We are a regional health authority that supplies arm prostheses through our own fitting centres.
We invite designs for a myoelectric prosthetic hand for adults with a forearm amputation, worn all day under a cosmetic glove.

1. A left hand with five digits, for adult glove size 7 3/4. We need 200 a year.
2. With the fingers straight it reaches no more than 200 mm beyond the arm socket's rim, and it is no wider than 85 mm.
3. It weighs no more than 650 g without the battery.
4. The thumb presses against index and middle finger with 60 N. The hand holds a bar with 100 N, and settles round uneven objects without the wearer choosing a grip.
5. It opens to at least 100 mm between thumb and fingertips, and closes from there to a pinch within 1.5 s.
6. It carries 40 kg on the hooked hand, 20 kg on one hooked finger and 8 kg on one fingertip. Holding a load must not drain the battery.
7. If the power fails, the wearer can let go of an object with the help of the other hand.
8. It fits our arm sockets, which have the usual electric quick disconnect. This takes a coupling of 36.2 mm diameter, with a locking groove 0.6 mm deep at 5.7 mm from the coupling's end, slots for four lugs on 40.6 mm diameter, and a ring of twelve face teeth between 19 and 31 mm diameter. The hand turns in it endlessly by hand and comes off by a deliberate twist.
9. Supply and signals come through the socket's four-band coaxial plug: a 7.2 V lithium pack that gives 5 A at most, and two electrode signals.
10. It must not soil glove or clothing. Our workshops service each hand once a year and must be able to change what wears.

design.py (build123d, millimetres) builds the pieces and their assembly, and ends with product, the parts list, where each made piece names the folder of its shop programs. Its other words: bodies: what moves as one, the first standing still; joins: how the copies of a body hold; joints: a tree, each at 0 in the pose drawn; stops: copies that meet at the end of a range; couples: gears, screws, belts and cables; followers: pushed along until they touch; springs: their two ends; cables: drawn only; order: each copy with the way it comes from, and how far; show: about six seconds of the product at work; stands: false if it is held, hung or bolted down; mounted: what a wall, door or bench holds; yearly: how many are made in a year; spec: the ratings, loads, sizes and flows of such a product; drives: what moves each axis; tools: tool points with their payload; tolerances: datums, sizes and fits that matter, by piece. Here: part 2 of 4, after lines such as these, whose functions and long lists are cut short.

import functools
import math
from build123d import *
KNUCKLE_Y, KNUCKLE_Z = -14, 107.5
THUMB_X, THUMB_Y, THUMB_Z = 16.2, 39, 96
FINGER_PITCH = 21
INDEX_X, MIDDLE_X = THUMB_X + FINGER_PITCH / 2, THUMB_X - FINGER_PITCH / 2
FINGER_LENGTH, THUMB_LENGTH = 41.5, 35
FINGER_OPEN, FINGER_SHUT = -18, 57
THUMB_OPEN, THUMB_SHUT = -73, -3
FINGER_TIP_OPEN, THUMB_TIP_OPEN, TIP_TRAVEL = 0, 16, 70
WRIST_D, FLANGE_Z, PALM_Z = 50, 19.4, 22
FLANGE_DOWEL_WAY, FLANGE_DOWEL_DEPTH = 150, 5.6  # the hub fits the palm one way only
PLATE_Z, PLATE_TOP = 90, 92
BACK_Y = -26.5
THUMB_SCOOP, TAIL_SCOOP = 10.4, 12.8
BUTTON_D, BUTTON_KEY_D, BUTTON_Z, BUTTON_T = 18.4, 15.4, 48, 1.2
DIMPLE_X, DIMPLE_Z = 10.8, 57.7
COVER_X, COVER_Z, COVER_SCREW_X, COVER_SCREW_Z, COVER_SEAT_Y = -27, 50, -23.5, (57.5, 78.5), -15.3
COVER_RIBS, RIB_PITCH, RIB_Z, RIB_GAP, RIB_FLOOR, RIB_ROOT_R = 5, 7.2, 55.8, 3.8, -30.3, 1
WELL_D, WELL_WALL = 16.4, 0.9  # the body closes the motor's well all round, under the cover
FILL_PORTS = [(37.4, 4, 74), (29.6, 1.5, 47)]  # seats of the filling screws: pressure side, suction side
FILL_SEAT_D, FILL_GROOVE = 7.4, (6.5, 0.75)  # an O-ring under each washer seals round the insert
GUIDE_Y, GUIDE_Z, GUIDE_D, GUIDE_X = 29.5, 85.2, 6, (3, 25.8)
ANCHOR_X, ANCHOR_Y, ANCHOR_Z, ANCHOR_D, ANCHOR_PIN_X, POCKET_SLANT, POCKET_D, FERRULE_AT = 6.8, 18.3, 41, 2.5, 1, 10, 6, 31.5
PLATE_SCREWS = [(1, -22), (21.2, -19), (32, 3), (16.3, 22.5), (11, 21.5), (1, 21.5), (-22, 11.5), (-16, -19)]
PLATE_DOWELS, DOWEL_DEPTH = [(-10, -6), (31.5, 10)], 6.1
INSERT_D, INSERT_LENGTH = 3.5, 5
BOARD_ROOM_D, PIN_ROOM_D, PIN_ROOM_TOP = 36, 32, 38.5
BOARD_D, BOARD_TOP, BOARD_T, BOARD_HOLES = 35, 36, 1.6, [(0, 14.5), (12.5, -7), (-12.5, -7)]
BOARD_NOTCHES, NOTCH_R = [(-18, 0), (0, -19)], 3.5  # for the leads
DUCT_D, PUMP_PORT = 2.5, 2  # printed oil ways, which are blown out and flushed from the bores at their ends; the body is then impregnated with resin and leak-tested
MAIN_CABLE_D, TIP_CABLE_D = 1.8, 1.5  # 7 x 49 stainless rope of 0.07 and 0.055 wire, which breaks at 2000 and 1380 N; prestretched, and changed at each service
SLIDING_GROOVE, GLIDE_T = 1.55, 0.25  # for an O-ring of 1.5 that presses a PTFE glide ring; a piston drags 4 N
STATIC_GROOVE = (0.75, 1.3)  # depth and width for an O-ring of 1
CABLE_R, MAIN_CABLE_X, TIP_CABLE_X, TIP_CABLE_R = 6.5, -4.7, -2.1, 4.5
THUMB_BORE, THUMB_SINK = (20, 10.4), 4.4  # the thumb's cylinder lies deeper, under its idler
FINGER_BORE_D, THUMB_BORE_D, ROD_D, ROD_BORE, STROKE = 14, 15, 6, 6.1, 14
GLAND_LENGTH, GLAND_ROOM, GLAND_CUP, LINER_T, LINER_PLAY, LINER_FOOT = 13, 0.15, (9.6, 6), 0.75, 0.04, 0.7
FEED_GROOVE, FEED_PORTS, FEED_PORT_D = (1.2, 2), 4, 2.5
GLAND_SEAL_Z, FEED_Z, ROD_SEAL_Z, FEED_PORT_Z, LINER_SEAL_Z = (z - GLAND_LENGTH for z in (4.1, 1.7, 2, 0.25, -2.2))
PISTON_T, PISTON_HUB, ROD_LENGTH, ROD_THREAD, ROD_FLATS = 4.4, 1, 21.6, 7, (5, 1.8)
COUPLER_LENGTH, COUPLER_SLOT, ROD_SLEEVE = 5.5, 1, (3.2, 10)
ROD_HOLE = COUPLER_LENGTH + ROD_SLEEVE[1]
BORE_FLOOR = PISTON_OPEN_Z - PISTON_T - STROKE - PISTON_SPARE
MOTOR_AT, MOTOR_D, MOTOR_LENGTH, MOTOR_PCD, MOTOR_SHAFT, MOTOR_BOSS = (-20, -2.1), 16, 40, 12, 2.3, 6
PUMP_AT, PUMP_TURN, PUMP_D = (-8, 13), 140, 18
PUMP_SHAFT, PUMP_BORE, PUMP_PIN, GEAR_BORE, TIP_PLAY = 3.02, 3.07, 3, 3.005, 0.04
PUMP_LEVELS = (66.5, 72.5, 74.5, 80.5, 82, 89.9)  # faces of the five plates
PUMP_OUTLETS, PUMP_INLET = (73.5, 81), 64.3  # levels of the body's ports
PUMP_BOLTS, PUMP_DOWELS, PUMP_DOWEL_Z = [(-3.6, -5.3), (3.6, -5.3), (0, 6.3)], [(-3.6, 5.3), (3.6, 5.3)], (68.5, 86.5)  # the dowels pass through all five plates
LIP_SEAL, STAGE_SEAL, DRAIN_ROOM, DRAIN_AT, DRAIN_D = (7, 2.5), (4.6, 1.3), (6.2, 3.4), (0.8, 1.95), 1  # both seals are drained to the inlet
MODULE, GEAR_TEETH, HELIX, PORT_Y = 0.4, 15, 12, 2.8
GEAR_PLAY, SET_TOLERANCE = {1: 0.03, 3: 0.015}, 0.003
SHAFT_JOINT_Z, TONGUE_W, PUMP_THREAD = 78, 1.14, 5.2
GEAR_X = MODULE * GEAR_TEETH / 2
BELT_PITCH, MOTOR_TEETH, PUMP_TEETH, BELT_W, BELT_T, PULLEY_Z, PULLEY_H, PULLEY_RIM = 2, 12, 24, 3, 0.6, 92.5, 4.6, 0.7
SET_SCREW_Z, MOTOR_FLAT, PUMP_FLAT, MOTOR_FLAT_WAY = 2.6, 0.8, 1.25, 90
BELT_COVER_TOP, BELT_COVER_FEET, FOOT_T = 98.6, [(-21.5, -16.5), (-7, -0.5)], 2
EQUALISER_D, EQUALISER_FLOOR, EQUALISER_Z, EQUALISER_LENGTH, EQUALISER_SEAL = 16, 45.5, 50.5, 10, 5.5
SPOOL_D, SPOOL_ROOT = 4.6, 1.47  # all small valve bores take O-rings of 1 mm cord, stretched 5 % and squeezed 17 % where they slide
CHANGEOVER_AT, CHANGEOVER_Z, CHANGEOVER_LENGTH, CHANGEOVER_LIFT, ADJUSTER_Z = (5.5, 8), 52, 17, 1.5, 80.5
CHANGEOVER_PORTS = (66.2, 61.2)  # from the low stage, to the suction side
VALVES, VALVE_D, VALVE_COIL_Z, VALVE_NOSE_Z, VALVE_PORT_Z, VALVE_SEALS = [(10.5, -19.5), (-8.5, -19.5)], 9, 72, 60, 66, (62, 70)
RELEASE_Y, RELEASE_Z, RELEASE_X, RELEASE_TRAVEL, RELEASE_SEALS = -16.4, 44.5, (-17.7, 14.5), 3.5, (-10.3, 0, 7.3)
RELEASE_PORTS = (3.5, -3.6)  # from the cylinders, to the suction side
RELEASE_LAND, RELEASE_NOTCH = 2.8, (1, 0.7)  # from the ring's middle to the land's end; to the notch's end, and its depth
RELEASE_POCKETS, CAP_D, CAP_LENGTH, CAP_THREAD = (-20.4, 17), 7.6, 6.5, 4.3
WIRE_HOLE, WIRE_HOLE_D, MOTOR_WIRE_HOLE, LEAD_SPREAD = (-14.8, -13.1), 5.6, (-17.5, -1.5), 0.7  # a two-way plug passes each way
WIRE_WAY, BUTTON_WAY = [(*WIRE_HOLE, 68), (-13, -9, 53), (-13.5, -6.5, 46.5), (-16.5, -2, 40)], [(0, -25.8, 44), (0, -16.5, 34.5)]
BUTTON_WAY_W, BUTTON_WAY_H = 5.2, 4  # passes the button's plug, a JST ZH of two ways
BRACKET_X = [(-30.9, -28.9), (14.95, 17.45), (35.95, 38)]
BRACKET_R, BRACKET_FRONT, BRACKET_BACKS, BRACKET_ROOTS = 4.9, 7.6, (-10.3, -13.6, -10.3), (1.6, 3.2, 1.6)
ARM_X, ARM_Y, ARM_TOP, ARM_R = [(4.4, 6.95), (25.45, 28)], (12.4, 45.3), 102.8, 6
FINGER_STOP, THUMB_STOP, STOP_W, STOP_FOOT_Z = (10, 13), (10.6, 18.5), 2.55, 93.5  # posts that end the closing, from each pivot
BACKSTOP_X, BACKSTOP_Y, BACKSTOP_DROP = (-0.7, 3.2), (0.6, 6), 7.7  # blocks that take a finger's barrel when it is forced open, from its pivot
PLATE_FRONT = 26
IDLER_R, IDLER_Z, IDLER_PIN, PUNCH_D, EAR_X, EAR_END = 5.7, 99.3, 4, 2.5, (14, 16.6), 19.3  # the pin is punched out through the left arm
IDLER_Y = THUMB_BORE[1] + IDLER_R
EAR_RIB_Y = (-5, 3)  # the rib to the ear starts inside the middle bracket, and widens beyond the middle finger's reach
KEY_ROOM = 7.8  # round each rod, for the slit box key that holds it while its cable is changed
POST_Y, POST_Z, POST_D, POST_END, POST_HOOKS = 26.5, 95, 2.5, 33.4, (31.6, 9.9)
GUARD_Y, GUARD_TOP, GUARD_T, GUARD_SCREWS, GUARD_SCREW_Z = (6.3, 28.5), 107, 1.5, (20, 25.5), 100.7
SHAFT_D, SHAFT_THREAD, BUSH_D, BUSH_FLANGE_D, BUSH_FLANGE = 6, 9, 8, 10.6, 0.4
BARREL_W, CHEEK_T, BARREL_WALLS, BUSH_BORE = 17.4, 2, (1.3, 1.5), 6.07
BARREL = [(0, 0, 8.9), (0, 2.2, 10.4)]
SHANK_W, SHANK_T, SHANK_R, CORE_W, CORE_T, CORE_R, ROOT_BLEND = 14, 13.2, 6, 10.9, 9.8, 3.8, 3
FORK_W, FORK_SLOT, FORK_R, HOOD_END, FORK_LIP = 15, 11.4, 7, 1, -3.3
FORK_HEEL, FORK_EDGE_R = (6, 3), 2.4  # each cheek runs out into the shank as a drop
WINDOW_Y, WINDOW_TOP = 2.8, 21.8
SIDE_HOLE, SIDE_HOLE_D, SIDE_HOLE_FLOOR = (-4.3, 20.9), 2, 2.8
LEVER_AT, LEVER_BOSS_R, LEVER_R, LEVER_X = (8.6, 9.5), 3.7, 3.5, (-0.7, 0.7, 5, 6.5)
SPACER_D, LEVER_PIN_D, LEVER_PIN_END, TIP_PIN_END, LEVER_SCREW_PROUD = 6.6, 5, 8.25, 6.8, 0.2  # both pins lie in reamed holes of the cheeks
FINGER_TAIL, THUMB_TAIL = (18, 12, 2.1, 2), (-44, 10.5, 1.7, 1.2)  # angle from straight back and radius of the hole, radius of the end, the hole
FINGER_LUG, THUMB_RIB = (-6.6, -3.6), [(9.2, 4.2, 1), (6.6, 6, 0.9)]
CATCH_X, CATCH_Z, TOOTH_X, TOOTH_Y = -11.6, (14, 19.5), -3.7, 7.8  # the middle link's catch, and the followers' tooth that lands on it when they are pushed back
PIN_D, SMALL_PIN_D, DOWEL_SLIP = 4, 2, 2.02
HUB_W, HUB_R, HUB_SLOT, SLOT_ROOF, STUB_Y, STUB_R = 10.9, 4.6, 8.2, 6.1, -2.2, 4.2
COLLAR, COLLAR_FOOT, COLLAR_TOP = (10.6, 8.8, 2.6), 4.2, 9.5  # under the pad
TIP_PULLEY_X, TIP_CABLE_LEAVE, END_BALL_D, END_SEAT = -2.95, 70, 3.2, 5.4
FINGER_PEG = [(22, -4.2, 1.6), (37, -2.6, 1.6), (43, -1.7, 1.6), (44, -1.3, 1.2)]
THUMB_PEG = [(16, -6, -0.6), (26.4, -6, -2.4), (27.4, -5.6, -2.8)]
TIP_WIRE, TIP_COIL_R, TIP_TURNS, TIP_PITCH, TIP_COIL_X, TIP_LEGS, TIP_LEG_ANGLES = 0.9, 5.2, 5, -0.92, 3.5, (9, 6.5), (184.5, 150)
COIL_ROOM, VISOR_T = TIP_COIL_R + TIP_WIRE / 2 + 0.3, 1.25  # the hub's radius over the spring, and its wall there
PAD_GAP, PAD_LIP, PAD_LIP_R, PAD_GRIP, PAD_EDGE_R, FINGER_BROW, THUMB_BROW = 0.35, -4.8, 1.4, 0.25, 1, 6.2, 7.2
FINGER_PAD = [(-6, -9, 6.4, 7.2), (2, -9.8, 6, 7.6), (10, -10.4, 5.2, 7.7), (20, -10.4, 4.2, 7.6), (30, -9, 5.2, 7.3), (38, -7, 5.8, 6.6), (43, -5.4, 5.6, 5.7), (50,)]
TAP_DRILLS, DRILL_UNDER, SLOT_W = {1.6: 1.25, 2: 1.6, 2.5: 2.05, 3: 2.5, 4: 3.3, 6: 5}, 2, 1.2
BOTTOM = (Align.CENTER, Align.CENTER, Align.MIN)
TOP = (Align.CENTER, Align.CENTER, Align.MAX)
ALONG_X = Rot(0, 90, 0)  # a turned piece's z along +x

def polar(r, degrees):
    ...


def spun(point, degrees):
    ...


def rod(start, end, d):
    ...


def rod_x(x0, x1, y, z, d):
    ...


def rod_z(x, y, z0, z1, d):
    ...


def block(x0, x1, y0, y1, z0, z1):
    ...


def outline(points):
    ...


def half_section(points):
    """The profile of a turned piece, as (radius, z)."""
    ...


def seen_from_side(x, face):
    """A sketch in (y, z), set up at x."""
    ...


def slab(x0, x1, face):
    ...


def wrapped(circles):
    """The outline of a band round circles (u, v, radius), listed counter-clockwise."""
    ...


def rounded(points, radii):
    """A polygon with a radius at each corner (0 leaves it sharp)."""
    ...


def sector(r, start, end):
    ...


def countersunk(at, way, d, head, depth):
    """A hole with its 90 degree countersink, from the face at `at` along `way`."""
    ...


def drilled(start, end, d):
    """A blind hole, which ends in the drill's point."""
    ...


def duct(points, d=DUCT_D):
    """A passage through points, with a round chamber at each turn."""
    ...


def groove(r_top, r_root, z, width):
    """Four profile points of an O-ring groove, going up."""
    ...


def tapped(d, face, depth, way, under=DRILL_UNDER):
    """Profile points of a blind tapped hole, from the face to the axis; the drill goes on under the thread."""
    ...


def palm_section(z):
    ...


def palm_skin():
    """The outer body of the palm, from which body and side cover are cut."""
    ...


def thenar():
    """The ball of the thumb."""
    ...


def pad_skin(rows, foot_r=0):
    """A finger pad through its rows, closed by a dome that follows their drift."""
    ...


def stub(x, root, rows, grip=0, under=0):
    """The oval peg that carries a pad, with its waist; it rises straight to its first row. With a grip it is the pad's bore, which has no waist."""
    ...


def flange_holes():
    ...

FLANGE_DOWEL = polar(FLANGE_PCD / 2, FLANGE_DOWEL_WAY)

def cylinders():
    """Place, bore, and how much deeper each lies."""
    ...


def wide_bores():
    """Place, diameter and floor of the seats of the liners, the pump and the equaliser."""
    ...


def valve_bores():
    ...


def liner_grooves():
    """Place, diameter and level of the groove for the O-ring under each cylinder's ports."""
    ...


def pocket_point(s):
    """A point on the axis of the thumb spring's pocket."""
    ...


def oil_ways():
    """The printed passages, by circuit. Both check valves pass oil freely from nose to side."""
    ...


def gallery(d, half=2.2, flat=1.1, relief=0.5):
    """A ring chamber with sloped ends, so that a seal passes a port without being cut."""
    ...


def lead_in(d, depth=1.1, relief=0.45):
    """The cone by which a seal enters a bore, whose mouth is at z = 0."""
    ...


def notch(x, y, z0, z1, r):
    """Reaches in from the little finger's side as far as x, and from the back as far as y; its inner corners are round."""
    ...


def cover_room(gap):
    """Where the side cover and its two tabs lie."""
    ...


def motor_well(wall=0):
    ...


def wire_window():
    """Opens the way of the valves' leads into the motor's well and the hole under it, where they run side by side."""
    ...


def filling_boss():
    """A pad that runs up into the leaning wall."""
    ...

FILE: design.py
def make_palm_body(stock=0):
    """With a stock it is the body as it is printed."""
    top = PLATE_Z + 1
    with BuildPart() as body:
        add(palm_skin())
        add([thenar(), filling_boss()])
        if stock:
            extrude(body.faces().group_by(Axis.Z)[-1], stock)
        add([rod_x(0, 30, THUMB_Y, THUMB_Z, 2 * THUMB_SCOOP), cover_room(0.15).cut(motor_well(WELL_WALL))], mode=Mode.SUBTRACT)
        add(rod_x(ANCHOR_X - 1, ANCHOR_X + 3.4, THUMB_Y, THUMB_Z, 2 * TAIL_SCOOP), mode=Mode.SUBTRACT)
        # seats of the button, the two small blind holes beside it and the filling screws
        add([rod((0, BACK_Y - 1, BUTTON_Z), (0, BACK_Y + BUTTON_T, BUTTON_Z), BUTTON_D + 0.4), *(rod((x, BACK_Y - 1, DIMPLE_Z), (x, BACK_Y + 1.5, DIMPLE_Z), 1.2) for x in (-DIMPLE_X, DIMPLE_X))], mode=Mode.SUBTRACT)
        for x, y, z in FILL_PORTS:
            add([rod_x(x, x + 8, y, z, FILL_SEAT_D), rod_x(x - FILL_GROOVE[1] + stock, x + 1, y, z, FILL_GROOVE[0] - 2 * stock), rod_x(x - INSERT_LENGTH - 0.5, x + 1, y, z, 4)], mode=Mode.SUBTRACT)
        # room for the board, with its posts
        add([rod_z(0, 0, PALM_Z - 1, BOARD_TOP, BOARD_ROOM_D), rod_z(0, 0, PALM_Z, PIN_ROOM_TOP, PIN_ROOM_D)], mode=Mode.SUBTRACT)
        add([rod_z(x, y, BOARD_TOP, PIN_ROOM_TOP + 1, 4.6) for x, y in BOARD_HOLES])
        # cylinders, pump, motor and valves
        bores = [motor_well(), rod_z(*PUMP_AT, BOARD_TOP - 1, EQUALISER_FLOOR + 1, 4), *(rod_z(*at, floor + stock, top, d - 2 * stock) for at, d, floor in (*wide_bores(), *valve_bores()))]
        bores += [Pos(*PUMP_AT, PLATE_Z) * lead_in(PUMP_D), Pos(*PUMP_AT, PUMP_LEVELS[0]) * lead_in(EQUALISER_D, 0.6, 0.3), Pos(*PUMP_AT, PUMP_INLET - 0.3) * gallery(EQUALISER_D, 2, 1.4, 0.3)]
        bores += [Pos(*PUMP_AT, z) * gallery(PUMP_D, relief=0.35) for z in PUMP_OUTLETS]
        for at, d, sink in cylinders():
            bores += [rod_z(*at, BORE_FLOOR - sink, PLATE_Z - GLAND_LENGTH, d + 0.3), Pos(*at, PLATE_Z) * lead_in(d + 2 * LINER_T, 0.9, 0.3)]
        for at in VALVES:
            bores += [Pos(*at, VALVE_PORT_Z) * gallery(SPOOL_D, 2.8, 1.3, 0.6), Pos(*at, VALVE_COIL_Z) * lead_in(SPOOL_D)]
        bores += [rod_z(*CHANGEOVER_AT, PLATE_Z - 6.3, top, 7), Pos(*CHANGEOVER_AT, PLATE_Z - 6.3) * lead_in(SPOOL_D, 0.7, 0.3), *(Pos(*CHANGEOVER_AT, z) * gallery(SPOOL_D) for z in CHANGEOVER_PORTS)]
        left = RELEASE_X[0] + RELEASE_TRAVEL
        bores += [rod_x(left, RELEASE_X[1], RELEASE_Y, RELEASE_Z, SPOOL_D - 2 * stock), rod_x(-30, left, RELEASE_Y, RELEASE_Z, CAP_D + 0.6), rod_x(RELEASE_X[1], 25, RELEASE_Y, RELEASE_Z, CAP_D + 0.6)]
        bores += [Pos(x, RELEASE_Y, RELEASE_Z) * ALONG_X * shape for x, shape in ((RELEASE_X[1], lead_in(SPOOL_D)), *((port, gallery(SPOOL_D, 2.3, 0.9)) for port in RELEASE_PORTS))]
        add(bores, mode=Mode.SUBTRACT)
        for paths in oil_ways().values():
            for path in paths:
                add(duct(path), mode=Mode.SUBTRACT)
        # ways for the leads
        add(rod_z(*MOTOR_WIRE_HOLE, BOARD_TOP - 3, PLATE_Z - MOTOR_LENGTH, 8), mode=Mode.SUBTRACT)
        add(duct([(*WIRE_HOLE, top), *WIRE_WAY], WIRE_HOLE_D), mode=Mode.SUBTRACT)
        add(wire_window(), mode=Mode.SUBTRACT)
        start, end = (Vector(p) for p in BUTTON_WAY)
        extrude(Plane(start, x_dir=(1, 0, 0), z_dir=end - start) * rounded([(sx * BUTTON_WAY_W / 2, sy * BUTTON_WAY_H / 2) for sx, sy in ((-1, -1), (1, -1), (1, 1), (-1, 1))], [0.5] * 4), (end - start).length, mode=Mode.SUBTRACT)
        # the thumb's return spring, its anchor pin and the cord's guide
        add(rod(pocket_point(-3), pocket_point(52), POCKET_D), mode=Mode.SUBTRACT)
        add([rod_x(ANCHOR_PIN_X, 30, ANCHOR_Y, ANCHOR_Z, ANCHOR_D), rod_x(GUIDE_X[0], 30, GUIDE_Y, GUIDE_Z, GUIDE_D - 2 * stock)], mode=Mode.SUBTRACT)
        # holes for inserts and screws
        holes = [rod_z(x, y, PLATE_Z - INSERT_LENGTH - 2, top, INSERT_D) for x, y in PLATE_SCREWS]
        holes += [rod_z(x, y, PALM_Z - 1, PALM_Z + INSERT_LENGTH + 1.5, INSERT_D) for x, y in flange_holes()]
        holes += [rod_z(x, y, BOARD_TOP - 1, BOARD_TOP + 6, 1.7) for x, y in BOARD_HOLES]
        holes += [rod((COVER_SCREW_X, COVER_SEAT_Y - 1, z), (COVER_SCREW_X, COVER_SEAT_Y + 4.4, z), 1.7) for z in COVER_SCREW_Z]
        holes += [rod_z(x, y, PLATE_Z - 1.5, top, 3) for x, y in BELT_COVER_FEET]
        if not stock:  # these are cut from the solid
            holes += [*(rod_z(x, y, PLATE_Z - DOWEL_DEPTH, top, SMALL_PIN_D - 0.05) for x, y in PLATE_DOWELS), rod_z(*FLANGE_DOWEL, PALM_Z - 1, PALM_Z + FLANGE_DOWEL_DEPTH, SMALL_PIN_D - 0.05)]
            holes += [rod_z(*at, z - STATIC_GROOVE[1] / 2, z + STATIC_GROOVE[1] / 2, d) for at, d, z in liner_grooves()]
        add(holes, mode=Mode.SUBTRACT)
    return body.part


def make_side_cover():
    with BuildPart() as cover:
        add(palm_skin())
        add(cover_room(0), mode=Mode.INTERSECT)
        add(block(-40, 0, -30, 30, PLATE_Z - 0.15, PLATE_Z + 1), mode=Mode.SUBTRACT)
        add(motor_well(WELL_WALL + 0.2), mode=Mode.SUBTRACT)
        add([notch(RIB_FLOOR, 30, z - RIB_GAP / 2, z + RIB_GAP / 2, RIB_ROOT_R) for z in (RIB_Z + k * RIB_PITCH for k in range(COVER_RIBS))], mode=Mode.SUBTRACT)
        for z in COVER_SCREW_Z:
            add([rod((COVER_SCREW_X, -30, z), (COVER_SCREW_X, COVER_SEAT_Y - 1.2, z), 4.5), rod((COVER_SCREW_X, -30, z), (COVER_SCREW_X, COVER_SEAT_Y + 1, z), 2.4)], mode=Mode.SUBTRACT)
    return cover.part


def pump_point(x, y=0):
    dx, dy = spun((x, y), PUMP_TURN)
    return PUMP_AT[0] + dx, PUMP_AT[1] + dy


def motor_screws():
    return [(MOTOR_AT[0] + dx, MOTOR_AT[1] + dy) for dx, dy in (polar(MOTOR_PCD / 2, a) for a in (90, 270))]


def bracket_facing(foot, hand):
    """The way that a bracket's straight edge faces, which runs from that foot to the round top."""
    ahead, down = foot - KNUCKLE_Y, PLATE_TOP - KNUCKLE_Z
    return math.degrees(math.atan2(down, ahead) + hand * math.acos(BRACKET_R / math.hypot(ahead, down)))


def bracket_outline(root_r, back):
    """A knuckle bracket from the side, leaning back from its foot."""
    centre, front = Vector(KNUCKLE_Y, KNUCKLE_Z), BRACKET_FRONT
    points = [centre + Vector(*polar(BRACKET_R, bracket_facing(*edge))) for edge in ((back, -1), (front, 1))]
    low = [points[1], (front, PLATE_TOP), (front + 5, PLATE_TOP), (front + 5, PLATE_TOP - 1), (back - 8, PLATE_TOP - 1), (back - 8, PLATE_TOP), (back, PLATE_TOP), points[0]]
    face = Face(Wire([Edge.make_three_point_arc(points[0], centre + Vector(0, BRACKET_R), points[1]), *Wire.make_polygon([Vector(p) for p in low], close=False).edges()]))
    return face.fillet_2d(root_r, [face.vertices().sort_by_distance((y, PLATE_TOP))[0] for y in (back, front)])


def cheek_height(bend, ahead):
    """How high the straight edge of a lower link's cheek stands over its pivot, so far ahead of it."""
    r = BARREL[0][2]
    c, s = polar(1, math.degrees(math.atan2(LEVER_AT[1], LEVER_AT[0]) - math.acos((r - LEVER_BOSS_R) / math.hypot(*LEVER_AT))) - bend)
    return (r - ahead * c) / s


def stop_posts():
    posts = [(x - FINGER_PITCH / 2 + 1.25, *(KNUCKLE_Y + y for y in FINGER_STOP), KNUCKLE_Z + cheek_height(FINGER_SHUT, FINGER_STOP[0])) for x in (INDEX_X, MIDDLE_X)]
    posts += [(ARM_X[1][0] - STOP_W, *(THUMB_Y - y for y in THUMB_STOP[::-1]), THUMB_Z + cheek_height(THUMB_SHUT, THUMB_STOP[0]))]
    return [(x, x + STOP_W, y0, y1, PLATE_Z, round(top, 2)) for x, y0, y1, top in posts]


def backstops():
    return [(*(x + dx for dx in BACKSTOP_X), *(KNUCKLE_Y + dy for dy in BACKSTOP_Y), PLATE_Z, KNUCKLE_Z - BACKSTOP_DROP) for x in (INDEX_X, MIDDLE_X)]


def idler_ear():
    return *EAR_X, ARM_Y[0], EAR_END, PLATE_Z, ARM_TOP


def ear_rib():
    """Ties the idler's ear to the middle bracket, so that the cables' pull doesn't fold the deck between them. It leaves the box key its room."""
    (x0, x1), (start, flare), rod_y = BRACKET_X[1], EAR_RIB_Y, THUMB_BORE[1]
    with BuildPart() as rib:
        with BuildSketch(Plane.XY.offset(PLATE_TOP)):
            add(outline([(x0, start), (x1, start), (x1, rod_y), (EAR_X[1], rod_y), (EAR_X[1], ARM_Y[0]), (EAR_X[0], ARM_Y[0]), (x0, flare)]))
            with Locations(THUMB_BORE):
                Circle(KEY_ROOM / 2, mode=Mode.SUBTRACT)
        extrude(amount=ARM_TOP - PLATE_TOP)
    return rib.part

def make_top_plate():
    """Deck, knuckle brackets and thumb arms in one."""
    with BuildPart() as plate:
        with BuildSketch(Plane.XY.offset(PLATE_Z)) as rim:
            add(Pos(0, 0, -PLATE_Z) * Face(palm_section(PLATE_Z)))
            add(outline([(-40, BACK_Y - 5), (40, BACK_Y - 5), (40, BACK_Y), (-40, BACK_Y)]), mode=Mode.SUBTRACT)
            add(outline([(ARM_X[0][0], 12), (ARM_X[1][1], 12), (ARM_X[1][1], PLATE_FRONT), (ARM_X[0][0], PLATE_FRONT)]))
        extrude(amount=PLATE_TOP - PLATE_Z)
        above = Solid.extrude(rim.sketch.face(), (0, 0, 30))
        for (x0, x1), root_r, back in zip(BRACKET_X, BRACKET_ROOTS, BRACKET_BACKS):
            add(slab(x0, x1, bracket_outline(root_r, back)) & above.fuse(block(-40, 45, -25, 0, PLATE_TOP + 2, 120)))
        arm = rounded([(ARM_Y[0], PLATE_Z), (ARM_Y[1], PLATE_Z), (ARM_Y[1], ARM_TOP), (ARM_Y[0], ARM_TOP)], (0, ARM_R, ARM_R, 0))
        add([slab(x0, x1, arm) for x0, x1 in ARM_X])
        add([block(*post) for post in (*stop_posts(), *backstops(), idler_ear())])
        add(ear_rib())
        fillet(plate.edges().filter_by(Axis.X).sort_by_distance((sum(BRACKET_X[1]) / 2, EAR_RIB_Y[0], ARM_TOP))[0], BRACKET_ROOTS[1])
        x0, x1, y0, y1, *_ = stop_posts()[0]
        add(block(x0, x1, y0 - STOP_W, y1 + STOP_W, PLATE_TOP, STOP_FOOT_Z).cut(*(rod_z(x1, y, PLATE_TOP, STOP_FOOT_Z, 2 * STOP_W) for y in (y0 - STOP_W, y1 + STOP_W))))
        # cross holes: shafts, idler pin, spring post, guard screws
        (left, left_in), (_, right) = ARM_X
        add([rod_x(-35, 40, KNUCKLE_Y, KNUCKLE_Z, SHAFT_D + 0.02), rod_x(0, 30, POST_Y, POST_Z, POST_D - 0.02), rod_x(EAR_X[0] - 1, 30, IDLER_Y, IDLER_Z, IDLER_PIN - 0.02),
             countersunk((right, POST_Y, POST_Z), (-1, 0, 0), POST_D - 0.02, POST_D + 0.7, 1), countersunk((left, THUMB_Y, THUMB_Z), (1, 0, 0), 4.2, 8.6, 4), countersunk((right, THUMB_Y, THUMB_Z), (-1, 0, 0), 4.2, 8.6, 4),
             *(rod_x(0, left_in + 1, y, GUARD_SCREW_Z, 2) for y in GUARD_SCREWS), rod_x(0, left_in + 1, IDLER_Y, IDLER_Z, PUNCH_D)], mode=Mode.SUBTRACT)
        add([rod_z(*at, PLATE_Z - 1, PLATE_TOP + 0.6, d) for at, d in plate_holes()], mode=Mode.SUBTRACT)
        add([countersunk((*at, PLATE_Z), (0, 0, 1), d, d + 0.8, 1) for at, d in led_in_holes()], mode=Mode.SUBTRACT)
        add([countersunk((*at, PLATE_TOP), (0, 0, -1), 2.7, 5.1, 3) for at in PLATE_SCREWS], mode=Mode.SUBTRACT)
        add([countersunk((*at, PLATE_TOP), (0, 0, -1), 2.2, 4.4, 3) for at in motor_screws()], mode=Mode.SUBTRACT)
    return plate.part


def led_in_holes():
    """The holes that the plate is lowered onto. That over the thumb's rod also lets the box key down to it."""
    return [*((at, KEY_ROOM if sink else ROD_D + 0.6) for at, _, sink in cylinders()), *((at, 5.5) for at in VALVES), (MOTOR_AT, MOTOR_BOSS + 0.1), (pump_point(GEAR_X), 3.6), (pump_point(-GEAR_X), 2.1),
            *((at, SMALL_PIN_D + 0.05) for at in PLATE_DOWELS)]


def plate_holes():
    return [*led_in_holes(), (CHANGEOVER_AT, 4), (WIRE_HOLE, WIRE_HOLE_D), *((at, 2.5) for at in BELT_COVER_FEET)]


def belt_circles(gap):
    """Motor and pump pulley, by their tips plus a gap."""
    return [(*at, pulley_radius(teeth) + gap) for at, teeth in ((MOTOR_AT, MOTOR_TEETH), (pump_point(GEAR_X), PUMP_TEETH))]


def pulley_radius(teeth):
    return round(teeth * BELT_PITCH / math.pi / 2 - 0.254, 2)  # GT2 pitch line offset


def make_belt_cover():
    with BuildPart() as cover:
        extrude(Pos(0, 0, PLATE_TOP) * wrapped(belt_circles(2.4)), BELT_COVER_TOP - PLATE_TOP, dir=(0, 0, 1))
        fillet(cover.edges().group_by(Axis.Z)[-1], 0.8)
        for foot, root in zip(BELT_COVER_FEET, (MOTOR_AT, (-14, 5))):
            extrude(Pos(0, 0, PLATE_TOP) * wrapped([(*foot, 2.6), (*root, 3.2)]), FOOT_T, dir=(0, 0, 1))
        extrude(Pos(0, 0, PLATE_TOP) * wrapped(belt_circles(1.3)), BELT_COVER_TOP - PLATE_TOP - 1.1, dir=(0, 0, 1), mode=Mode.SUBTRACT)
        add([rod_z(*at, PLATE_TOP, PLATE_TOP + FOOT_T, 2.8) for at in BELT_COVER_FEET], mode=Mode.SUBTRACT)
    return cover.part


def make_guard():
    """Roofs the thumb's cable and, with its apron, the index finger's return spring."""
    left, right, t, (y0, y1) = ARM_X[0][0], ARM_X[1][1] + 0.2, GUARD_T, GUARD_Y
    shelf, apron, hem = 100.6, 36.8, 94.8
    section = rounded([(left - t, 98), (left, 98), (left, GUARD_TOP - t), (right, GUARD_TOP - t), (right, shelf - t), (apron - t + 0.2, shelf - t), (apron - t + 0.2, hem), (apron, hem),
                       (apron, shelf), (right + t, shelf), (right + t, GUARD_TOP + 1.6), (left - t, GUARD_TOP + 1.6)], (0, 0, 1, 1, 0, 3, 0, 0, 4.4, 1.2, 3, 3))
    with BuildPart() as guard:
        extrude(Plane.XZ.offset(-y0) * section, y1 - y0, dir=(0, 1, 0))
        add(slab(0, 40, outline([(y0 - 1, PLATE_Z), (y1, PLATE_Z), (y1, GUARD_TOP), (y0 - 1, GUARD_TOP + 1.5)])), mode=Mode.INTERSECT)
        add(slab(right + t + 0.5, 40, rounded([(y1 - 6, shelf + 0.5), (y1 + 0.2, shelf + 0.5), (y1 + 0.2, hem), (y1 + 2, hem), (y1 + 2, shelf + 2), (y1 - 6, shelf + 2)], (0, 4, 0, 0, 0, 0))), mode=Mode.SUBTRACT)
        add([block(x0 - 0.1, x1 + 0.3, ARM_Y[0], y1 - 5, ARM_TOP, GUARD_TOP - 1) for x0, x1 in ARM_X])  # ribs pass a grip's load to the arms
        with BuildSketch(Plane.XY.offset(ARM_TOP)):  # room for the thumb's lever
            with Locations((THUMB_X, y1)):
                RectangleRounded(BARREL_W + 1.6, 8.4, 1.5)
        extrude(amount=10, mode=Mode.SUBTRACT)
        add([rod_x(0, left + 0.5, y, GUARD_SCREW_Z, 2.3) for y in GUARD_SCREWS], mode=Mode.SUBTRACT)
        room = MAIN_CABLE_D / 2 + 0.4
        add(slab(THUMB_BORE[0] - 2, THUMB_BORE[0] + 2, wrapped([(IDLER_Y, IDLER_Z, IDLER_R + room), (THUMB_Y, THUMB_Z, CABLE_R + room)])), mode=Mode.SUBTRACT)  # room for the idler and its cable
        add(rod(*return_ends(0, FINGER_OPEN), SPRINGS["return"][0] + 0.6), mode=Mode.SUBTRACT)  # the spring rises as the finger opens
    return guard.part


def make_button():
    with BuildPart() as button:
        Cylinder(BUTTON_D / 2, BUTTON_T + 0.1, align=BOTTOM)
        fillet(button.edges().group_by(Axis.Z)[-1], 0.4)
        Cylinder(BUTTON_KEY_D / 2, BUTTON_T + 0.35, align=BOTTOM)  # the embossed key
        fillet(button.edges().group_by(Axis.Z)[-1], 0.2)
    return button.part


def make_board():
    with BuildPart() as board:
        with BuildSketch():
            Circle(BOARD_D / 2)
            with Locations([(x, -y) for x, y in BOARD_NOTCHES]):
                Circle(NOTCH_R, mode=Mode.SUBTRACT)
            with Locations([(x, -y) for x, y in BOARD_HOLES]):
                Circle(1.2, mode=Mode.SUBTRACT)
        extrude(amount=BOARD_T)
    return board.part


# ---------------------------------------------------------------- cylinders
def piston_section(bore):
    r, rod_r, flats = bore / 2 - 0.05, ROD_D / 2, ROD_LENGTH - ROD_FLATS[1]
    return [(0, -PISTON_T), (r - 0.3, -PISTON_T), (r, 0.3 - PISTON_T), *groove(r, bore / 2 - SLIDING_GROOVE, -PISTON_T / 2, 2), (r, 0), (rod_r + 1, 0), (rod_r + 1, PISTON_HUB), (rod_r, PISTON_HUB),
            (rod_r, flats - 0.4), (rod_r - 0.1, flats), (rod_r - 0.1, ROD_LENGTH), *tapped(4, ROD_LENGTH, ROD_THREAD, -1, ROD_HOLE - ROD_THREAD)]


def piston(bore):
    """A hexagon on the rod's end holds it while the cable's coupling is turned."""
    flats, height = ROD_FLATS
    with BuildPart() as part:
        revolve(half_section(piston_section(bore)), Axis.Z)
        with BuildSketch(Plane.XY.offset(ROD_LENGTH)):
            Circle(ROD_D)
            RegularPolygon(flats / 2, 6, major_radius=False, mode=Mode.SUBTRACT)
        extrude(amount=-height, mode=Mode.SUBTRACT)
    return part.part


def make_finger_piston():
    return piston(FINGER_BORE_D)


def make_thumb_piston():
    return piston(THUMB_BORE_D)


def gland_section(bore, sink):
    r, hole, (cup_d, cup) = bore / 2 + LINER_T - LINER_PLAY, ROD_BORE / 2, GLAND_CUP
    head, end = -GLAND_LENGTH - sink, BORE_FLOOR + LINER_FOOT - sink - PLATE_Z
    return [(hole + 0.3, head), (bore / 2, head), (bore / 2, end + 0.6), (bore / 2 + 0.2, end), (r - 0.2, end), (r, end + 0.6), *groove(r, r - FEED_GROOVE[0], FEED_Z - sink, FEED_GROOVE[1]),
            *groove(r, bore / 2 + LINER_T - STATIC_GROOVE[0], GLAND_SEAL_Z - sink, STATIC_GROOVE[1]), (r, -GLAND_ROOM), (cup_d / 2, -GLAND_ROOM), (cup_d / 2, -cup - sink), (hole, -cup - sink),
            *groove(hole, ROD_D / 2 + SLIDING_GROOVE, ROD_SEAL_Z - sink, 2)[::-1], (hole, head + 0.3)]


def feed_ports(bore, sink):
    """Mouth and end of each hole from the feed groove into the cylinder."""
    return [[(*polar(r, 360 * k / FEED_PORTS), FEED_PORT_Z - sink) for r in (bore / 2 + LINER_T, bore / 2 - 0.6)] for k in range(FEED_PORTS)]


def gland(bore, sink=0):
    """Gland and liner in one. It stands on a shoulder of its seat, and the top plate keeps it down."""
    with BuildPart() as part:
        revolve(half_section(gland_section(bore, sink)), Axis.Z)
        add([drilled(*ends, FEED_PORT_D) for ends in feed_ports(bore, sink)], mode=Mode.SUBTRACT)
    return part.part


def make_finger_gland():
    return gland(FINGER_BORE_D)


def make_thumb_gland():
    return gland(THUMB_BORE_D, THUMB_SINK)


def coupling_section():
    bore = MAIN_CABLE_D / 2 + 0.05
    return [(bore, -COUPLER_LENGTH), (2, -COUPLER_LENGTH), (2, -0.4), (1.6, 0), (bore, 0)]


def make_cable_coupling():
    """Turns on the cable, and is screwed down on its swaged sleeve, with thread lock. A forked driver works it through the box key that holds the rod."""
    with BuildPart() as coupling:
        revolve(half_section(coupling_section()), Axis.Z)
        add(block(-3, 3, -SLOT_W / 2, SLOT_W / 2, -COUPLER_SLOT, 0), mode=Mode.SUBTRACT)
    return coupling.part


# ---------------------------------------------------------------- pump, about the cartridge's axis; the driven gears lie on +x
def pump_seal_z(k):
    return (PUMP_LEVELS[k] + PUMP_LEVELS[k + 1]) / 2


def pump_disc(k):
    r, z0, z1 = PUMP_D / 2 - 0.04, *PUMP_LEVELS[k:k + 2]
    return half_section([(0, z0), (r - 0.3, z0), (r, z0 + 0.3), *groove(r, PUMP_D / 2 - 0.8, pump_seal_z(k), 1.3), (r, z1), (0, z1)])


def stack_holes(z0, z1, dowel_d):
    return [rod_z(GEAR_X, 0, z0, z1, PUMP_BORE), rod_z(0, PORT_Y, z0, z1, PUMP_PORT), *(rod_z(*at, z0, z1, 1.8) for at in PUMP_BOLTS), *(rod_z(*at, z0, z1, dowel_d) for at in PUMP_DOWELS)]


def make_pump_end_plate():
    z0, z1 = PUMP_LEVELS[:2]
    with BuildPart() as plate:
        revolve(pump_disc(0), Axis.Z)
        add([*stack_holes(z0, z1, DOWEL_SLIP), rod_z(-GEAR_X, 0, z0, z1, PUMP_PIN + 0.02)], mode=Mode.SUBTRACT)
    return plate.part


def gear_plate(k):
    z0, z1 = PUMP_LEVELS[k:k + 2]
    with BuildPart() as plate:
        with BuildSketch(Plane.XY.offset(z0)):
            Circle(PUMP_D / 2 - 0.5)  # oil runs round it to the body's port
            with Locations((GEAR_X, 0), (-GEAR_X, 0)):
                Circle(GEAR_X + MODULE + TIP_PLAY, mode=Mode.SUBTRACT)
            with Locations((0, PORT_Y - 0.5), (0, 0.5 - PORT_Y)):
                Circle(1.4, mode=Mode.SUBTRACT)
            with Locations(PUMP_BOLTS):
                Circle(0.9, mode=Mode.SUBTRACT)
            with Locations(PUMP_DOWELS):
                Circle(DOWEL_SLIP / 2, mode=Mode.SUBTRACT)
        extrude(amount=z1 - z0)
    return plate.part


def make_low_stage_plate():
    return gear_plate(1)


def make_high_stage_plate():
    return gear_plate(3)


def make_pump_middle_plate():
    z0, z1 = PUMP_LEVELS[2:4]
    with BuildPart() as plate:
        revolve(pump_disc(2), Axis.Z)
        add([*stack_holes(z0, z1, SMALL_PIN_D), rod_z(-GEAR_X, 0, z0, z1, PUMP_PIN - 0.02)], mode=Mode.SUBTRACT)
        add(rod_z(GEAR_X, 0, z0, z0 + STAGE_SEAL[1], STAGE_SEAL[0]), mode=Mode.SUBTRACT)  # seal between the stages
        for z, depth in ((z0, 1.2), (z1, -1.2)):  # an outlet in each face
            with BuildSketch(Plane.XY.offset(z)):
                with Locations((0, -PORT_Y - 4)):
                    SlotCenterToCenter(8, PUMP_PORT, rotation=90)
            extrude(amount=depth, mode=Mode.SUBTRACT)
    return plate.part


def make_pump_front_plate():
    z0, z1 = PUMP_LEVELS[4:]
    with BuildPart() as plate:
        revolve(pump_disc(4), Axis.Z)
        add([rod_z(GEAR_X, 0, z0, z1, PUMP_BORE), rod_z(-GEAR_X, 0, z0, z0 + 2.5, PUMP_PIN + 0.1), *(Pos(*at) * Solid.revolve(half_section([(0, z0), *tapped(1.6, z0, PUMP_THREAD, 1, under=0.8)]), 360, Axis.Z) for at in PUMP_BOLTS)], mode=Mode.SUBTRACT)
        add([shape for at in PUMP_DOWELS for shape in (rod_z(*at, z0, PUMP_DOWEL_Z[1] + 0.1, DOWEL_SLIP), rod_z(*at, z0, PUMP_DOWEL_Z[1] + 0.7, SMALL_PIN_D - 0.1))], mode=Mode.SUBTRACT)
        add([rod_z(GEAR_X, 0, z1 - LIP_SEAL[1], z1, LIP_SEAL[0]), rod_z(GEAR_X, 0, z1 - DRAIN_ROOM[1], z1, DRAIN_ROOM[0]), rod_z(*DRAIN_AT, z0, z1 - LIP_SEAL[1], DRAIN_D)], mode=Mode.SUBTRACT)  # the lip seal and its drain
        add([rod_z(-GEAR_X, 0, z1 - 3, z1, SMALL_PIN_D), rod_z(-GEAR_X, 0, z1 - 3.6, z1, SMALL_PIN_D - 0.2)], mode=Mode.SUBTRACT)  # clocking pin
    return plate.part


GEAR_BACKLASH = 0.06


def gear_outline():
    """Involute teeth of 20 degrees; a tooth lies on +x."""
    pitch, base = GEAR_X, GEAR_X * math.cos(math.radians(20))
    tip, root = pitch + MODULE, pitch - 1.25 * MODULE
    involute = lambda r: math.degrees(math.tan(a := math.acos(min(base / r, 1))) - a)
    half = lambda r: 90 / GEAR_TEETH - math.degrees(GEAR_BACKLASH / 2 / pitch) + involute(pitch) - involute(r)
    edges = []
    for k in range(GEAR_TEETH):
        at = lambda r, side, turn=k: Vector(*polar(r, 360 * turn / GEAR_TEETH + side * half(r)))
        edges += [Edge.make_line(at(root, -1), at(base, -1)), Edge.make_three_point_arc(at(base, -1), at(pitch + 0.1, -1), at(tip, -1)), Edge.make_line(at(tip, -1), at(tip, 1)),
                  Edge.make_three_point_arc(at(tip, 1), at(pitch + 0.1, 1), at(base, 1)), Edge.make_line(at(base, 1), at(root, 1)), Edge.make_line(at(root, 1), at(root, -1, k + 1))]
    return Face(Wire(edges))


def gear_width(k):
    return PUMP_LEVELS[k + 1] - PUMP_LEVELS[k] - GEAR_PLAY[k]


def gear(k, bore, helix=0):
    width = gear_width(k)
    twist = math.degrees(width * math.tan(math.radians(helix)) / GEAR_X)
    with BuildPart() as part:
        if helix:
            add(Solid.extrude_linear_with_rotation(Pos(0, 0, -width / 2) * Rot(0, 0, -twist / 2) * gear_outline(), (0, 0, 0), (0, 0, width), twist))
        else:
            extrude(gear_outline(), width / 2, both=True)
        Hole(bore / 2)
    return part.part


def make_spur_gear():
    return gear(3, GEAR_BORE)


def make_spur_idler():
    return gear(3, PUMP_PIN + 0.04)


def make_helical_gear():
    return gear(1, GEAR_BORE, HELIX)


def make_helical_idler():
    return gear(1, PUMP_PIN + 0.04, -HELIX)


def pin_section(d, z0, z1, lead=0.3):
    return half_section([(0, z0), (d / 2 - lead, z0), (d / 2, z0 + lead), (d / 2, z1 - lead), (d / 2 - lead, z1), (0, z1)])


def make_upper_pump_shaft():
    top = PULLEY_Z + PULLEY_H
    with BuildPart() as shaft:
        revolve(pin_section(PUMP_SHAFT, SHAFT_JOINT_Z - 1.5, top, 0.2), Axis.Z)
        add([block(-2, 2, y, y + 2, SHAFT_JOINT_Z - 2, SHAFT_JOINT_Z + 0.2) for y in (TONGUE_W / 2, -TONGUE_W / 2 - 2)], mode=Mode.SUBTRACT)  # tongue, with end play
        add(block(PUMP_FLAT, 2, -2, 2, PULLEY_Z + 1, top), mode=Mode.SUBTRACT)
    return shaft.part


def make_lower_pump_shaft():
    """Its bore drains the room between the stages to the suction side."""
    with BuildPart() as shaft:
        revolve(pin_section(PUMP_SHAFT, PUMP_LEVELS[0] + 0.5, SHAFT_JOINT_Z, 0.2), Axis.Z)
        add([block(-2, 2, -SLOT_W / 2, SLOT_W / 2, SHAFT_JOINT_Z - 1.7, SHAFT_JOINT_Z + 1), rod_z(0, 0, PUMP_LEVELS[0], SHAFT_JOINT_Z, DRAIN_D)], mode=Mode.SUBTRACT)
    return shaft.part


def lip_seal(outer, height):
    """Its lip points down, to the oil."""
    r, seat = PUMP_SHAFT / 2, outer / 2 + 0.045
    wall = (seat - r) / 4
    with BuildPart() as seal_:
        revolve(half_section([(r, 0.2), (r + wall, 0.2), (r + 1.4 * wall, 0.6 * height), (seat - wall, 0.6 * height), (seat - wall, 0.1), (seat, 0.1), (seat, height), (r + 0.4 * wall, height), (r, 0.4 * height)]), Axis.Z)
    return seal_.part


def belt_pulley(teeth, bore, screw):
    r = pulley_radius(teeth)
    with BuildPart() as pulley:
        with BuildSketch():
            Circle(r)
            with PolarLocations(r + 0.35, teeth):
                SlotOverall(2.2, 1.2, mode=Mode.SUBTRACT)
        extrude(amount=PULLEY_H)
        Cylinder(r + 0.8, PULLEY_RIM, align=BOTTOM)
        Hole(bore / 2)
        add(rod_x(0, r + 1, 0, SET_SCREW_Z, screw), mode=Mode.SUBTRACT)
    return pulley.part


def make_motor_pulley():
    return belt_pulley(MOTOR_TEETH, MOTOR_SHAFT + 0.03, 1.6)


def make_pump_pulley():
    return belt_pulley(PUMP_TEETH, PUMP_BORE, 2)


def make_belt():
    with BuildPart() as belt:
        extrude(wrapped(belt_circles(BELT_T)), BELT_W, dir=(0, 0, 1))
        extrude(wrapped(belt_circles(0)), BELT_W, dir=(0, 0, 1), mode=Mode.SUBTRACT)
    return belt.part


def make_motor():
    with BuildPart() as motor:
        Cylinder(MOTOR_D / 2, MOTOR_LENGTH, align=TOP)
        Cylinder(MOTOR_BOSS / 2, 1.5, align=BOTTOM)
        add([rod_z(x - MOTOR_AT[0], y - MOTOR_AT[1], -4, 0, 2) for x, y in motor_screws()], mode=Mode.SUBTRACT)
        add([rod_z(0, 0, -36, 2, MOTOR_SHAFT + 0.04), rod_z(0, 0, -33.3, -5.7, 12.6)], mode=Mode.SUBTRACT)
        add([block(3.3, 3.7, y - 0.6, y + 0.6, -MOTOR_LENGTH - 2, -MOTOR_LENGTH) for y in (-2, 2)])  # terminals
    return motor.part


def make_motor_rotor():
    with BuildPart() as rotor:
        add(rod_z(0, 0, -35.9, PULLEY_Z + PULLEY_H - PLATE_Z, MOTOR_SHAFT))
        add(rod_z(0, 0, -33.2, -5.8, 12))
        add(block(MOTOR_FLAT, 2, -2, 2, PULLEY_Z - PLATE_Z, 10), mode=Mode.SUBTRACT)
    return rotor.part


# ---------------------------------------------------------------- valves
def make_equaliser_piston():
    r, top = EQUALISER_D / 2 - 0.08, EQUALISER_LENGTH
    with BuildPart() as piston_:
        revolve(half_section([(5.2, 0), (r - 0.4, 0), (r, 0.4), *groove(r, EQUALISER_D / 2 - SLIDING_GROOVE, EQUALISER_SEAL, 2), (r, top), (0, top), (0, top - 2), (5.2, top - 2)]), Axis.Z)
    return piston_.part


def make_changeover_spool():
    r, top = SPOOL_D / 2 - 0.02, CHANGEOVER_LENGTH
    with BuildPart() as spool:
        revolve(half_section([(0, 0), (1, 0), (1, 2.5), (r - 0.3, 2.5), (r, 3), *groove(r, SPOOL_ROOT, 4.4, 1.3), *groove(r, 1.5, 9.1, 5), (r, top), (1.3, top), (1.3, top + 5), (0.75, top + 5), (0.75, 8.7), (0, 8.25)]), Axis.Z)
        add(rod((0, -3, 9.3), (0, 3, 9.3), 1), mode=Mode.SUBTRACT)  # drains the spring's room
    return spool.part


def make_adjusting_screw():
    """Sets the changeover pressure; its peg limits the spool's lift."""
    r, peg = SPOOL_D / 2 - 0.04, CHANGEOVER_Z + CHANGEOVER_LENGTH + 5 + CHANGEOVER_LIFT - ADJUSTER_Z
    with BuildPart() as screw:
        revolve(half_section([(0, peg), (1.2, peg), (1.2, 0), (r - 0.2, 0), (r, 0.2), *groove(r, 1.5, 1.6, 1.3), (r, 4.9), (3, 5.6), (3, 8.6), (2.6, 9), (0, 9)]), Axis.Z)
        add(block(-4, 4, -SLOT_W / 2, SLOT_W / 2, 7.8, 9), mode=Mode.SUBTRACT)
    return screw.part


def make_solenoid_valve():
    r = SPOOL_D / 2 - 0.03
    with BuildPart() as valve:
        revolve(half_section([
            (0, VALVE_NOSE_Z + 1), (0.8, VALVE_NOSE_Z + 1), (0.8, VALVE_NOSE_Z), (r - 0.3, VALVE_NOSE_Z), (r, VALVE_NOSE_Z + 0.3), *groove(r, 1.5, VALVE_SEALS[0], 1.3), *groove(r, 1.6, VALVE_PORT_Z, 3), *groove(r, 1.5, VALVE_SEALS[1], 1.3),
            (r, VALVE_COIL_Z), (VALVE_D / 2, VALVE_COIL_Z), (VALVE_D / 2, PLATE_Z - 0.1), (2.5, PLATE_Z - 0.1), (2.5, PLATE_TOP + 1), (1.8, PLATE_TOP + 1.6), (0, PLATE_TOP + 1.6)]), Axis.Z)
    return valve.part


def release_section():
    r, (x0, x1), (a, b, c) = SPOOL_D / 2 - 0.03, RELEASE_X, RELEASE_SEALS
    neck = (a + 1.2, b - RELEASE_LAND)
    return [*tapped(2.5, x0, CAP_THREAD, 1)[::-1], (r - 0.3, x0), (r, x0 + 0.3), *groove(r, SPOOL_ROOT, a, 1.3), *groove(r, 1.5, sum(neck) / 2, neck[1] - neck[0]), *groove(r, SPOOL_ROOT, b, 1.3),
            *groove(r, SPOOL_ROOT, c, 1.3), (r, x1 - 0.3), (r - 0.3, x1), *tapped(2.5, x1, CAP_THREAD, -1)]


def release_notch():
    """Both ends of the notch's middle line, on its floor."""
    end, depth = RELEASE_NOTCH
    return [(SPOOL_D / 2 - depth, 0, RELEASE_SEALS[1] - z) for z in (RELEASE_LAND + SLOT_W, end + SLOT_W / 2)]


def make_release_spool():
    start, end = (Vector(p) for p in release_notch())
    with BuildPart() as spool:
        revolve(half_section(release_section()), Axis.Z)
        with BuildSketch(Plane((start + end) / 2, x_dir=(0, 0, 1), z_dir=(1, 0, 0))):
            SlotCenterToCenter((end - start).length, SLOT_W)
        extrude(amount=2, mode=Mode.SUBTRACT)
    return spool.part


def make_release_cap():
    r = CAP_D / 2
    with BuildPart() as cap:
        revolve(half_section([(1.35, 0), (r - 0.3, 0), (r, 0.3), (r, CAP_LENGTH - 0.6), (r - 0.6, CAP_LENGTH), (2.55, CAP_LENGTH), (1.35, CAP_LENGTH - 1.2)]), Axis.Z)
    return cap.part


# ---------------------------------------------------------------- digits
def tail_point(tail):
    angle, r, *_ = tail
    return polar(r, angle - 90)


def tail_outline(tail):
    return wrapped([(0, 0, 7.4), (*tail_point(tail), tail[2])])


def barrel_pocket():
    """The barrel's room, open to the palm side, and the window for the lever."""
    _, rise, high = BARREL[1]
    inner, half = [(y, z, r - wall) for (y, z, r), wall in zip(BARREL, BARREL_WALLS)], BARREL_W / 2 - CHEEK_T
    low, high_end = (spun((BACKSTOP_Y[0], z), FINGER_OPEN) for z in (-15, 0))  # the wall's end meets the backstop flat
    with BuildSketch() as room:
        add(wrapped(inner))
        roof = rise + high - BARREL_WALLS[1]
        add(rounded([low, (20, low[1]), (20, WINDOW_TOP), (WINDOW_Y, WINDOW_TOP), (WINDOW_Y, roof), (0, roof), high_end], (0, 0, 0, 2.5, 0, 0, 0)))
    pocket = slab(-half, half, room.sketch.face())
    return pocket.fillet(0.5, pocket.edges().filter_by(lambda e: abs(abs(e.center().X) - half) < 0.01))


def shank_core(length):
    """The way through the shank, and the slot of the fork, with room for the tip's pulley and for its spring's coil and leg."""
    with BuildPart() as core:
        with BuildSketch(Plane.XY.offset(7)):
            RectangleRounded(CORE_W, CORE_T, CORE_R)
        extrude(amount=length - 7)
        back, lip = -CORE_T / 2, length + FORK_LIP
        add(slab(-FORK_SLOT / 2, FORK_SLOT / 2, rounded([(back, length - 5), (-back, length - 5), (-back, lip), (12, lip), (12, length + 9), (-12, length + 9), (-12, length + HOOD_END), (back, length + HOOD_END)], (3, 1.2, 0, 0, 0, 0, 0, 0))))
        leg = tip_spring_end(0).X
        for x, r in ((-HUB_SLOT / 2 - 0.2, sheave_rim(TIP_CABLE_R, TIP_CABLE_D) + 0.3), (leg - 0.8, TIP_COIL_R + TIP_WIRE / 2 + 0.25)):
            add([rod_x(x, HUB_SLOT / 2 + 0.2, 0, length, 2 * r), block(x, HUB_SLOT / 2 + 0.2, -r, 0, length, length + 5)])
        add(slab(leg - 0.8, leg + 0.8, outline([(-r, length), (back, length - TIP_LEGS[0] - 0.5), (0, length - TIP_LEGS[0] - 0.5), (0, length)])))
    return core.part

def lower_link_body(length, tail):
    half, (low, high) = BARREL_W / 2, BARREL
    with BuildPart() as link:
        extrude(seen_from_side(0, wrapped([low, (*LEVER_AT, LEVER_BOSS_R), high])), half, both=True)
        fillet(link.edges().filter_by(lambda e: abs(abs(e.center().X) - half) < 0.01), 0.7)
        flare = [(7, 0.9), (11, 0.6), (14, 0.25), (18, -0.1)]  # the shank's root swells into the barrel
        add(Solid.make_loft([Pos(0, 0, z) * rounded([(sx * (SHANK_W / 2 + grow), sy * (SHANK_T / 2 + grow)) for sx, sy in ((1, 1), (-1, 1), (-1, -1), (1, -1))], [SHANK_R + grow] * 4).outer_wire() for z, grow in flare]))
        fillet(link.edges(Select.LAST).filter_by(lambda e: e.bounding_box().max.Z < flare[2][0]), ROOT_BLEND)
        add(slab(half - CHEEK_T, half, tail_outline(tail)))
        with BuildSketch(Plane.XY.offset(4)):
            RectangleRounded(SHANK_W, SHANK_T, SHANK_R)
        extrude(amount=length - 5)
        with BuildPart(mode=Mode.ADD) as fork:
            extrude(seen_from_side(0, wrapped([(0, length, FORK_R), (0, length - FORK_HEEL[0], FORK_HEEL[1])])), FORK_W / 2, both=True)
            fillet(fork.edges().filter_by(lambda e: abs(e.center().X) > FORK_W / 2 - 0.01), FORK_EDGE_R)
    return link.part


def link_casting(length, tail, lugs, reliefs=()):
    with BuildPart() as link:
        add(lower_link_body(length, tail))
        add(lugs)
        add(barrel_pocket(), mode=Mode.SUBTRACT)
        add([shank_core(length), *(rod_x(hand * SIDE_HOLE_FLOOR, hand * 12, *SIDE_HOLE, SIDE_HOLE_D) for hand in (-1, 1)), *reliefs], mode=Mode.SUBTRACT)
    return link.part


def finger_lugs():
    """The wedge on the barrel, and the catch for the followers."""
    y, z = FINGER_LUG
    wedge = [seen_from_side(x, outline([(y - 0.8, z - h), (y + 0.8, z - h), (y + 0.8, z + h), (y - 0.8, z + h)])).outer_wire() for x, h in ((0.8 - BARREL_W / 2, 1.5), (-1.3 - BARREL_W / 2, 0.5))]
    catch = Pos(0, 0, CATCH_Z[0]) * outline([(-5.6, -2.8), (-5.6, WINDOW_Y), (CATCH_X, WINDOW_Y), (CATCH_X, WINDOW_Y - 1.4), (-6.4, -2.8)])
    return [Solid.make_loft(wedge, ruled=True), Solid.extrude(catch, (0, 0, CATCH_Z[1] - CATCH_Z[0]))]


def spring_relief():
    """Where the return spring passes the outer cheek when the finger is shut."""
    hole, post = Vector(tail_point(FINGER_TAIL)), Vector(spun((POST_Y - KNUCKLE_Y, POST_Z - KNUCKLE_Z), FINGER_SHUT))
    ends = [hole + (post - hole).normalized() * along for along in (6.2, 25)]
    return slab(BARREL_W / 2 - CHEEK_T - 0.6, BARREL_W, wrapped([(p.X, p.Y, SPRINGS["return"][0] / 2 + 0.2) for p in ends]))


def thumb_rib():
    return slab(-BARREL_W / 2 - 0.35, -BARREL_W / 2 + 1, wrapped(THUMB_RIB))


def link_pivots(length):
    """Face, place, bore and countersink of the lever's and the tip's pivot."""
    return [(BARREL_W / 2, LEVER_AT, LEVER_PIN_D + 0.03, 5.6), (FORK_W / 2, (0, length), PIN_D + 0.03, 5.2)]


def lower_link(length, tail, lugs, reliefs=()):
    with BuildPart() as link:
        add(link_casting(length, tail, lugs, reliefs))
        add([rod_x(-12, 12, 0, 0, BUSH_D), rod_x(0, 12, *tail_point(tail), tail[3])], mode=Mode.SUBTRACT)
        for hand in (-1, 1):
            add([countersunk((hand * face, *at), (-hand, 0, 0), d, head, 3) for face, at, d, head in link_pivots(length)], mode=Mode.SUBTRACT)
    return link.part


def make_finger_link():
    return lower_link(FINGER_LENGTH, FINGER_TAIL, finger_lugs(), [spring_relief()])


def make_thumb_link():
    return lower_link(THUMB_LENGTH, THUMB_TAIL, thumb_rib())


def tip_visor(opened):
    """The front of the hub, whose edge lands flat on the fork's lip when the tip is fully curled."""
    return Rot(0, 0, opened + TIP_TRAVEL) * Pos(0, FORK_LIP) * sector(16, 0, 60)


def tip_slot(opened):
    """The room for pulley and spring, under the visor. From its roof hangs the lug that holds the cable's ball; the cable swings into it through a slit."""
    half, coil_room = TIP_CABLE_D / 2 + 0.05, Face(Wire.make_circle(COIL_ROOM))
    lug = slab(-HUB_SLOT / 2, 1, outline([(-1, SLOT_ROOF), (-9, SLOT_ROOF), (-9, COLLAR_FOOT), (-1, COLLAR_FOOT)]) - coil_room)
    visor = slab(-HUB_SLOT / 2, HUB_SLOT / 2, (tip_visor(opened) & outline([(-1, 0), (9, 0), (9, SLOT_ROOF), (-1, SLOT_ROOF)])) - coil_room)
    slit = slab(TIP_PULLEY_X - half, TIP_PULLEY_X + half, outline([tip_cable(0)[1:], tip_cable(10)[1:], (tip_cable(10)[1], 0), (tip_cable(0)[1], 0)]))
    return (block(-HUB_SLOT / 2, HUB_SLOT / 2, -9, 9, -15, SLOT_ROOF) - lug - visor) + slit


def tip_leg(along):
    """A point of the spring's leg that lies in the peg's root."""
    return TIP_COIL_X, *spun((TIP_COIL_R, -along), TIP_LEG_ANGLES[1])


def tip_cable(along):
    """A point of the second cable, so far behind where it leaves the tip's pulley."""
    return TIP_PULLEY_X, *spun((TIP_CABLE_R, along), TIP_CABLE_LEAVE)


def collar(z0):
    """The peg's root, as wide as the hub."""
    across, deep, corner = COLLAR
    with BuildPart() as root:
        with BuildSketch(Plane((0, STUB_Y, z0))):
            RectangleRounded(across, deep, corner)
        extrude(amount=COLLAR_TOP - z0)
    return root.part


def tip_casting(peg, opened):
    """Upper link: a forked hub with the shoulder that stops it in extension, the visor that ends its curl, and the pad's peg."""
    half, outer = HUB_W / 2, FORK_R - 0.1
    with BuildPart() as link:
        with BuildSketch(Plane.YZ):
            Circle(HUB_R)
            add(Rot(0, 0, opened) * Pos(0, HOOD_END) * sector(12, 90, 180) & Face(Wire.make_circle(outer)))
            add(tip_visor(opened) & Face(Wire.make_circle(COIL_ROOM + VISOR_T)))
        extrude(amount=half, both=True)
        add([collar(COLLAR_FOOT), stub(0, COLLAR_FOOT, peg)])
        add(tip_slot(opened), mode=Mode.SUBTRACT)
    return link.part


def tip_link(peg, opened):
    r, bore = END_BALL_D / 2 + 0.1, TIP_CABLE_D / 2 + 0.05
    seat = Solid.revolve(half_section([(0, 2), (bore, 2), (bore, END_SEAT - 0.6 * (r - bore)), (r, END_SEAT), (r, 10), (0, 10)]), 360, Axis.Z)
    with BuildPart() as link:
        add(tip_casting(peg, opened))
        add([rod_x(-8, 8, 0, 0, PIN_D + 0.07), rod(tip_leg(3), tip_leg(TIP_LEGS[1] + 0.5), TIP_WIRE + 0.2), Plane(tip_cable(0), z_dir=Vector(tip_cable(1)) - Vector(tip_cable(0))) * seat], mode=Mode.SUBTRACT)
    return link.part


def make_finger_tip():
    return tip_link(FINGER_PEG, FINGER_TIP_OPEN)


def make_thumb_tip():
    return tip_link(THUMB_PEG, THUMB_TIP_OPEN)


def knuckle_relief(brow):
    """What a pad leaves free round the fork: its back runs on as a round lip."""
    with BuildSketch() as relief:
        Circle(FORK_R + PAD_GAP)
        add(outline([(-14, PAD_LIP + 2), (-FORK_R, PAD_LIP), (-FORK_R, 0), (0, 0), (0, brow), (14, brow + 1), (14, -12), (-14, -12)]))
        fillet(relief.vertices().sort_by_distance((-FORK_R, PAD_LIP))[0], PAD_LIP_R)
    return slab(-12, 12, relief.sketch.face())


def pad_core(peg, z0):
    return stub(0, COLLAR_FOOT, peg, PAD_GRIP) + collar(z0)


def driven_pad(rows, peg, brow):
    with BuildPart() as pad:
        add(pad_skin(rows))
        add(knuckle_relief(brow), mode=Mode.SUBTRACT)
        add(pad_core(peg, 0), mode=Mode.SUBTRACT)
    return pad.part


def make_finger_pad():
    return driven_pad(FINGER_PAD, FINGER_PEG, FINGER_BROW)
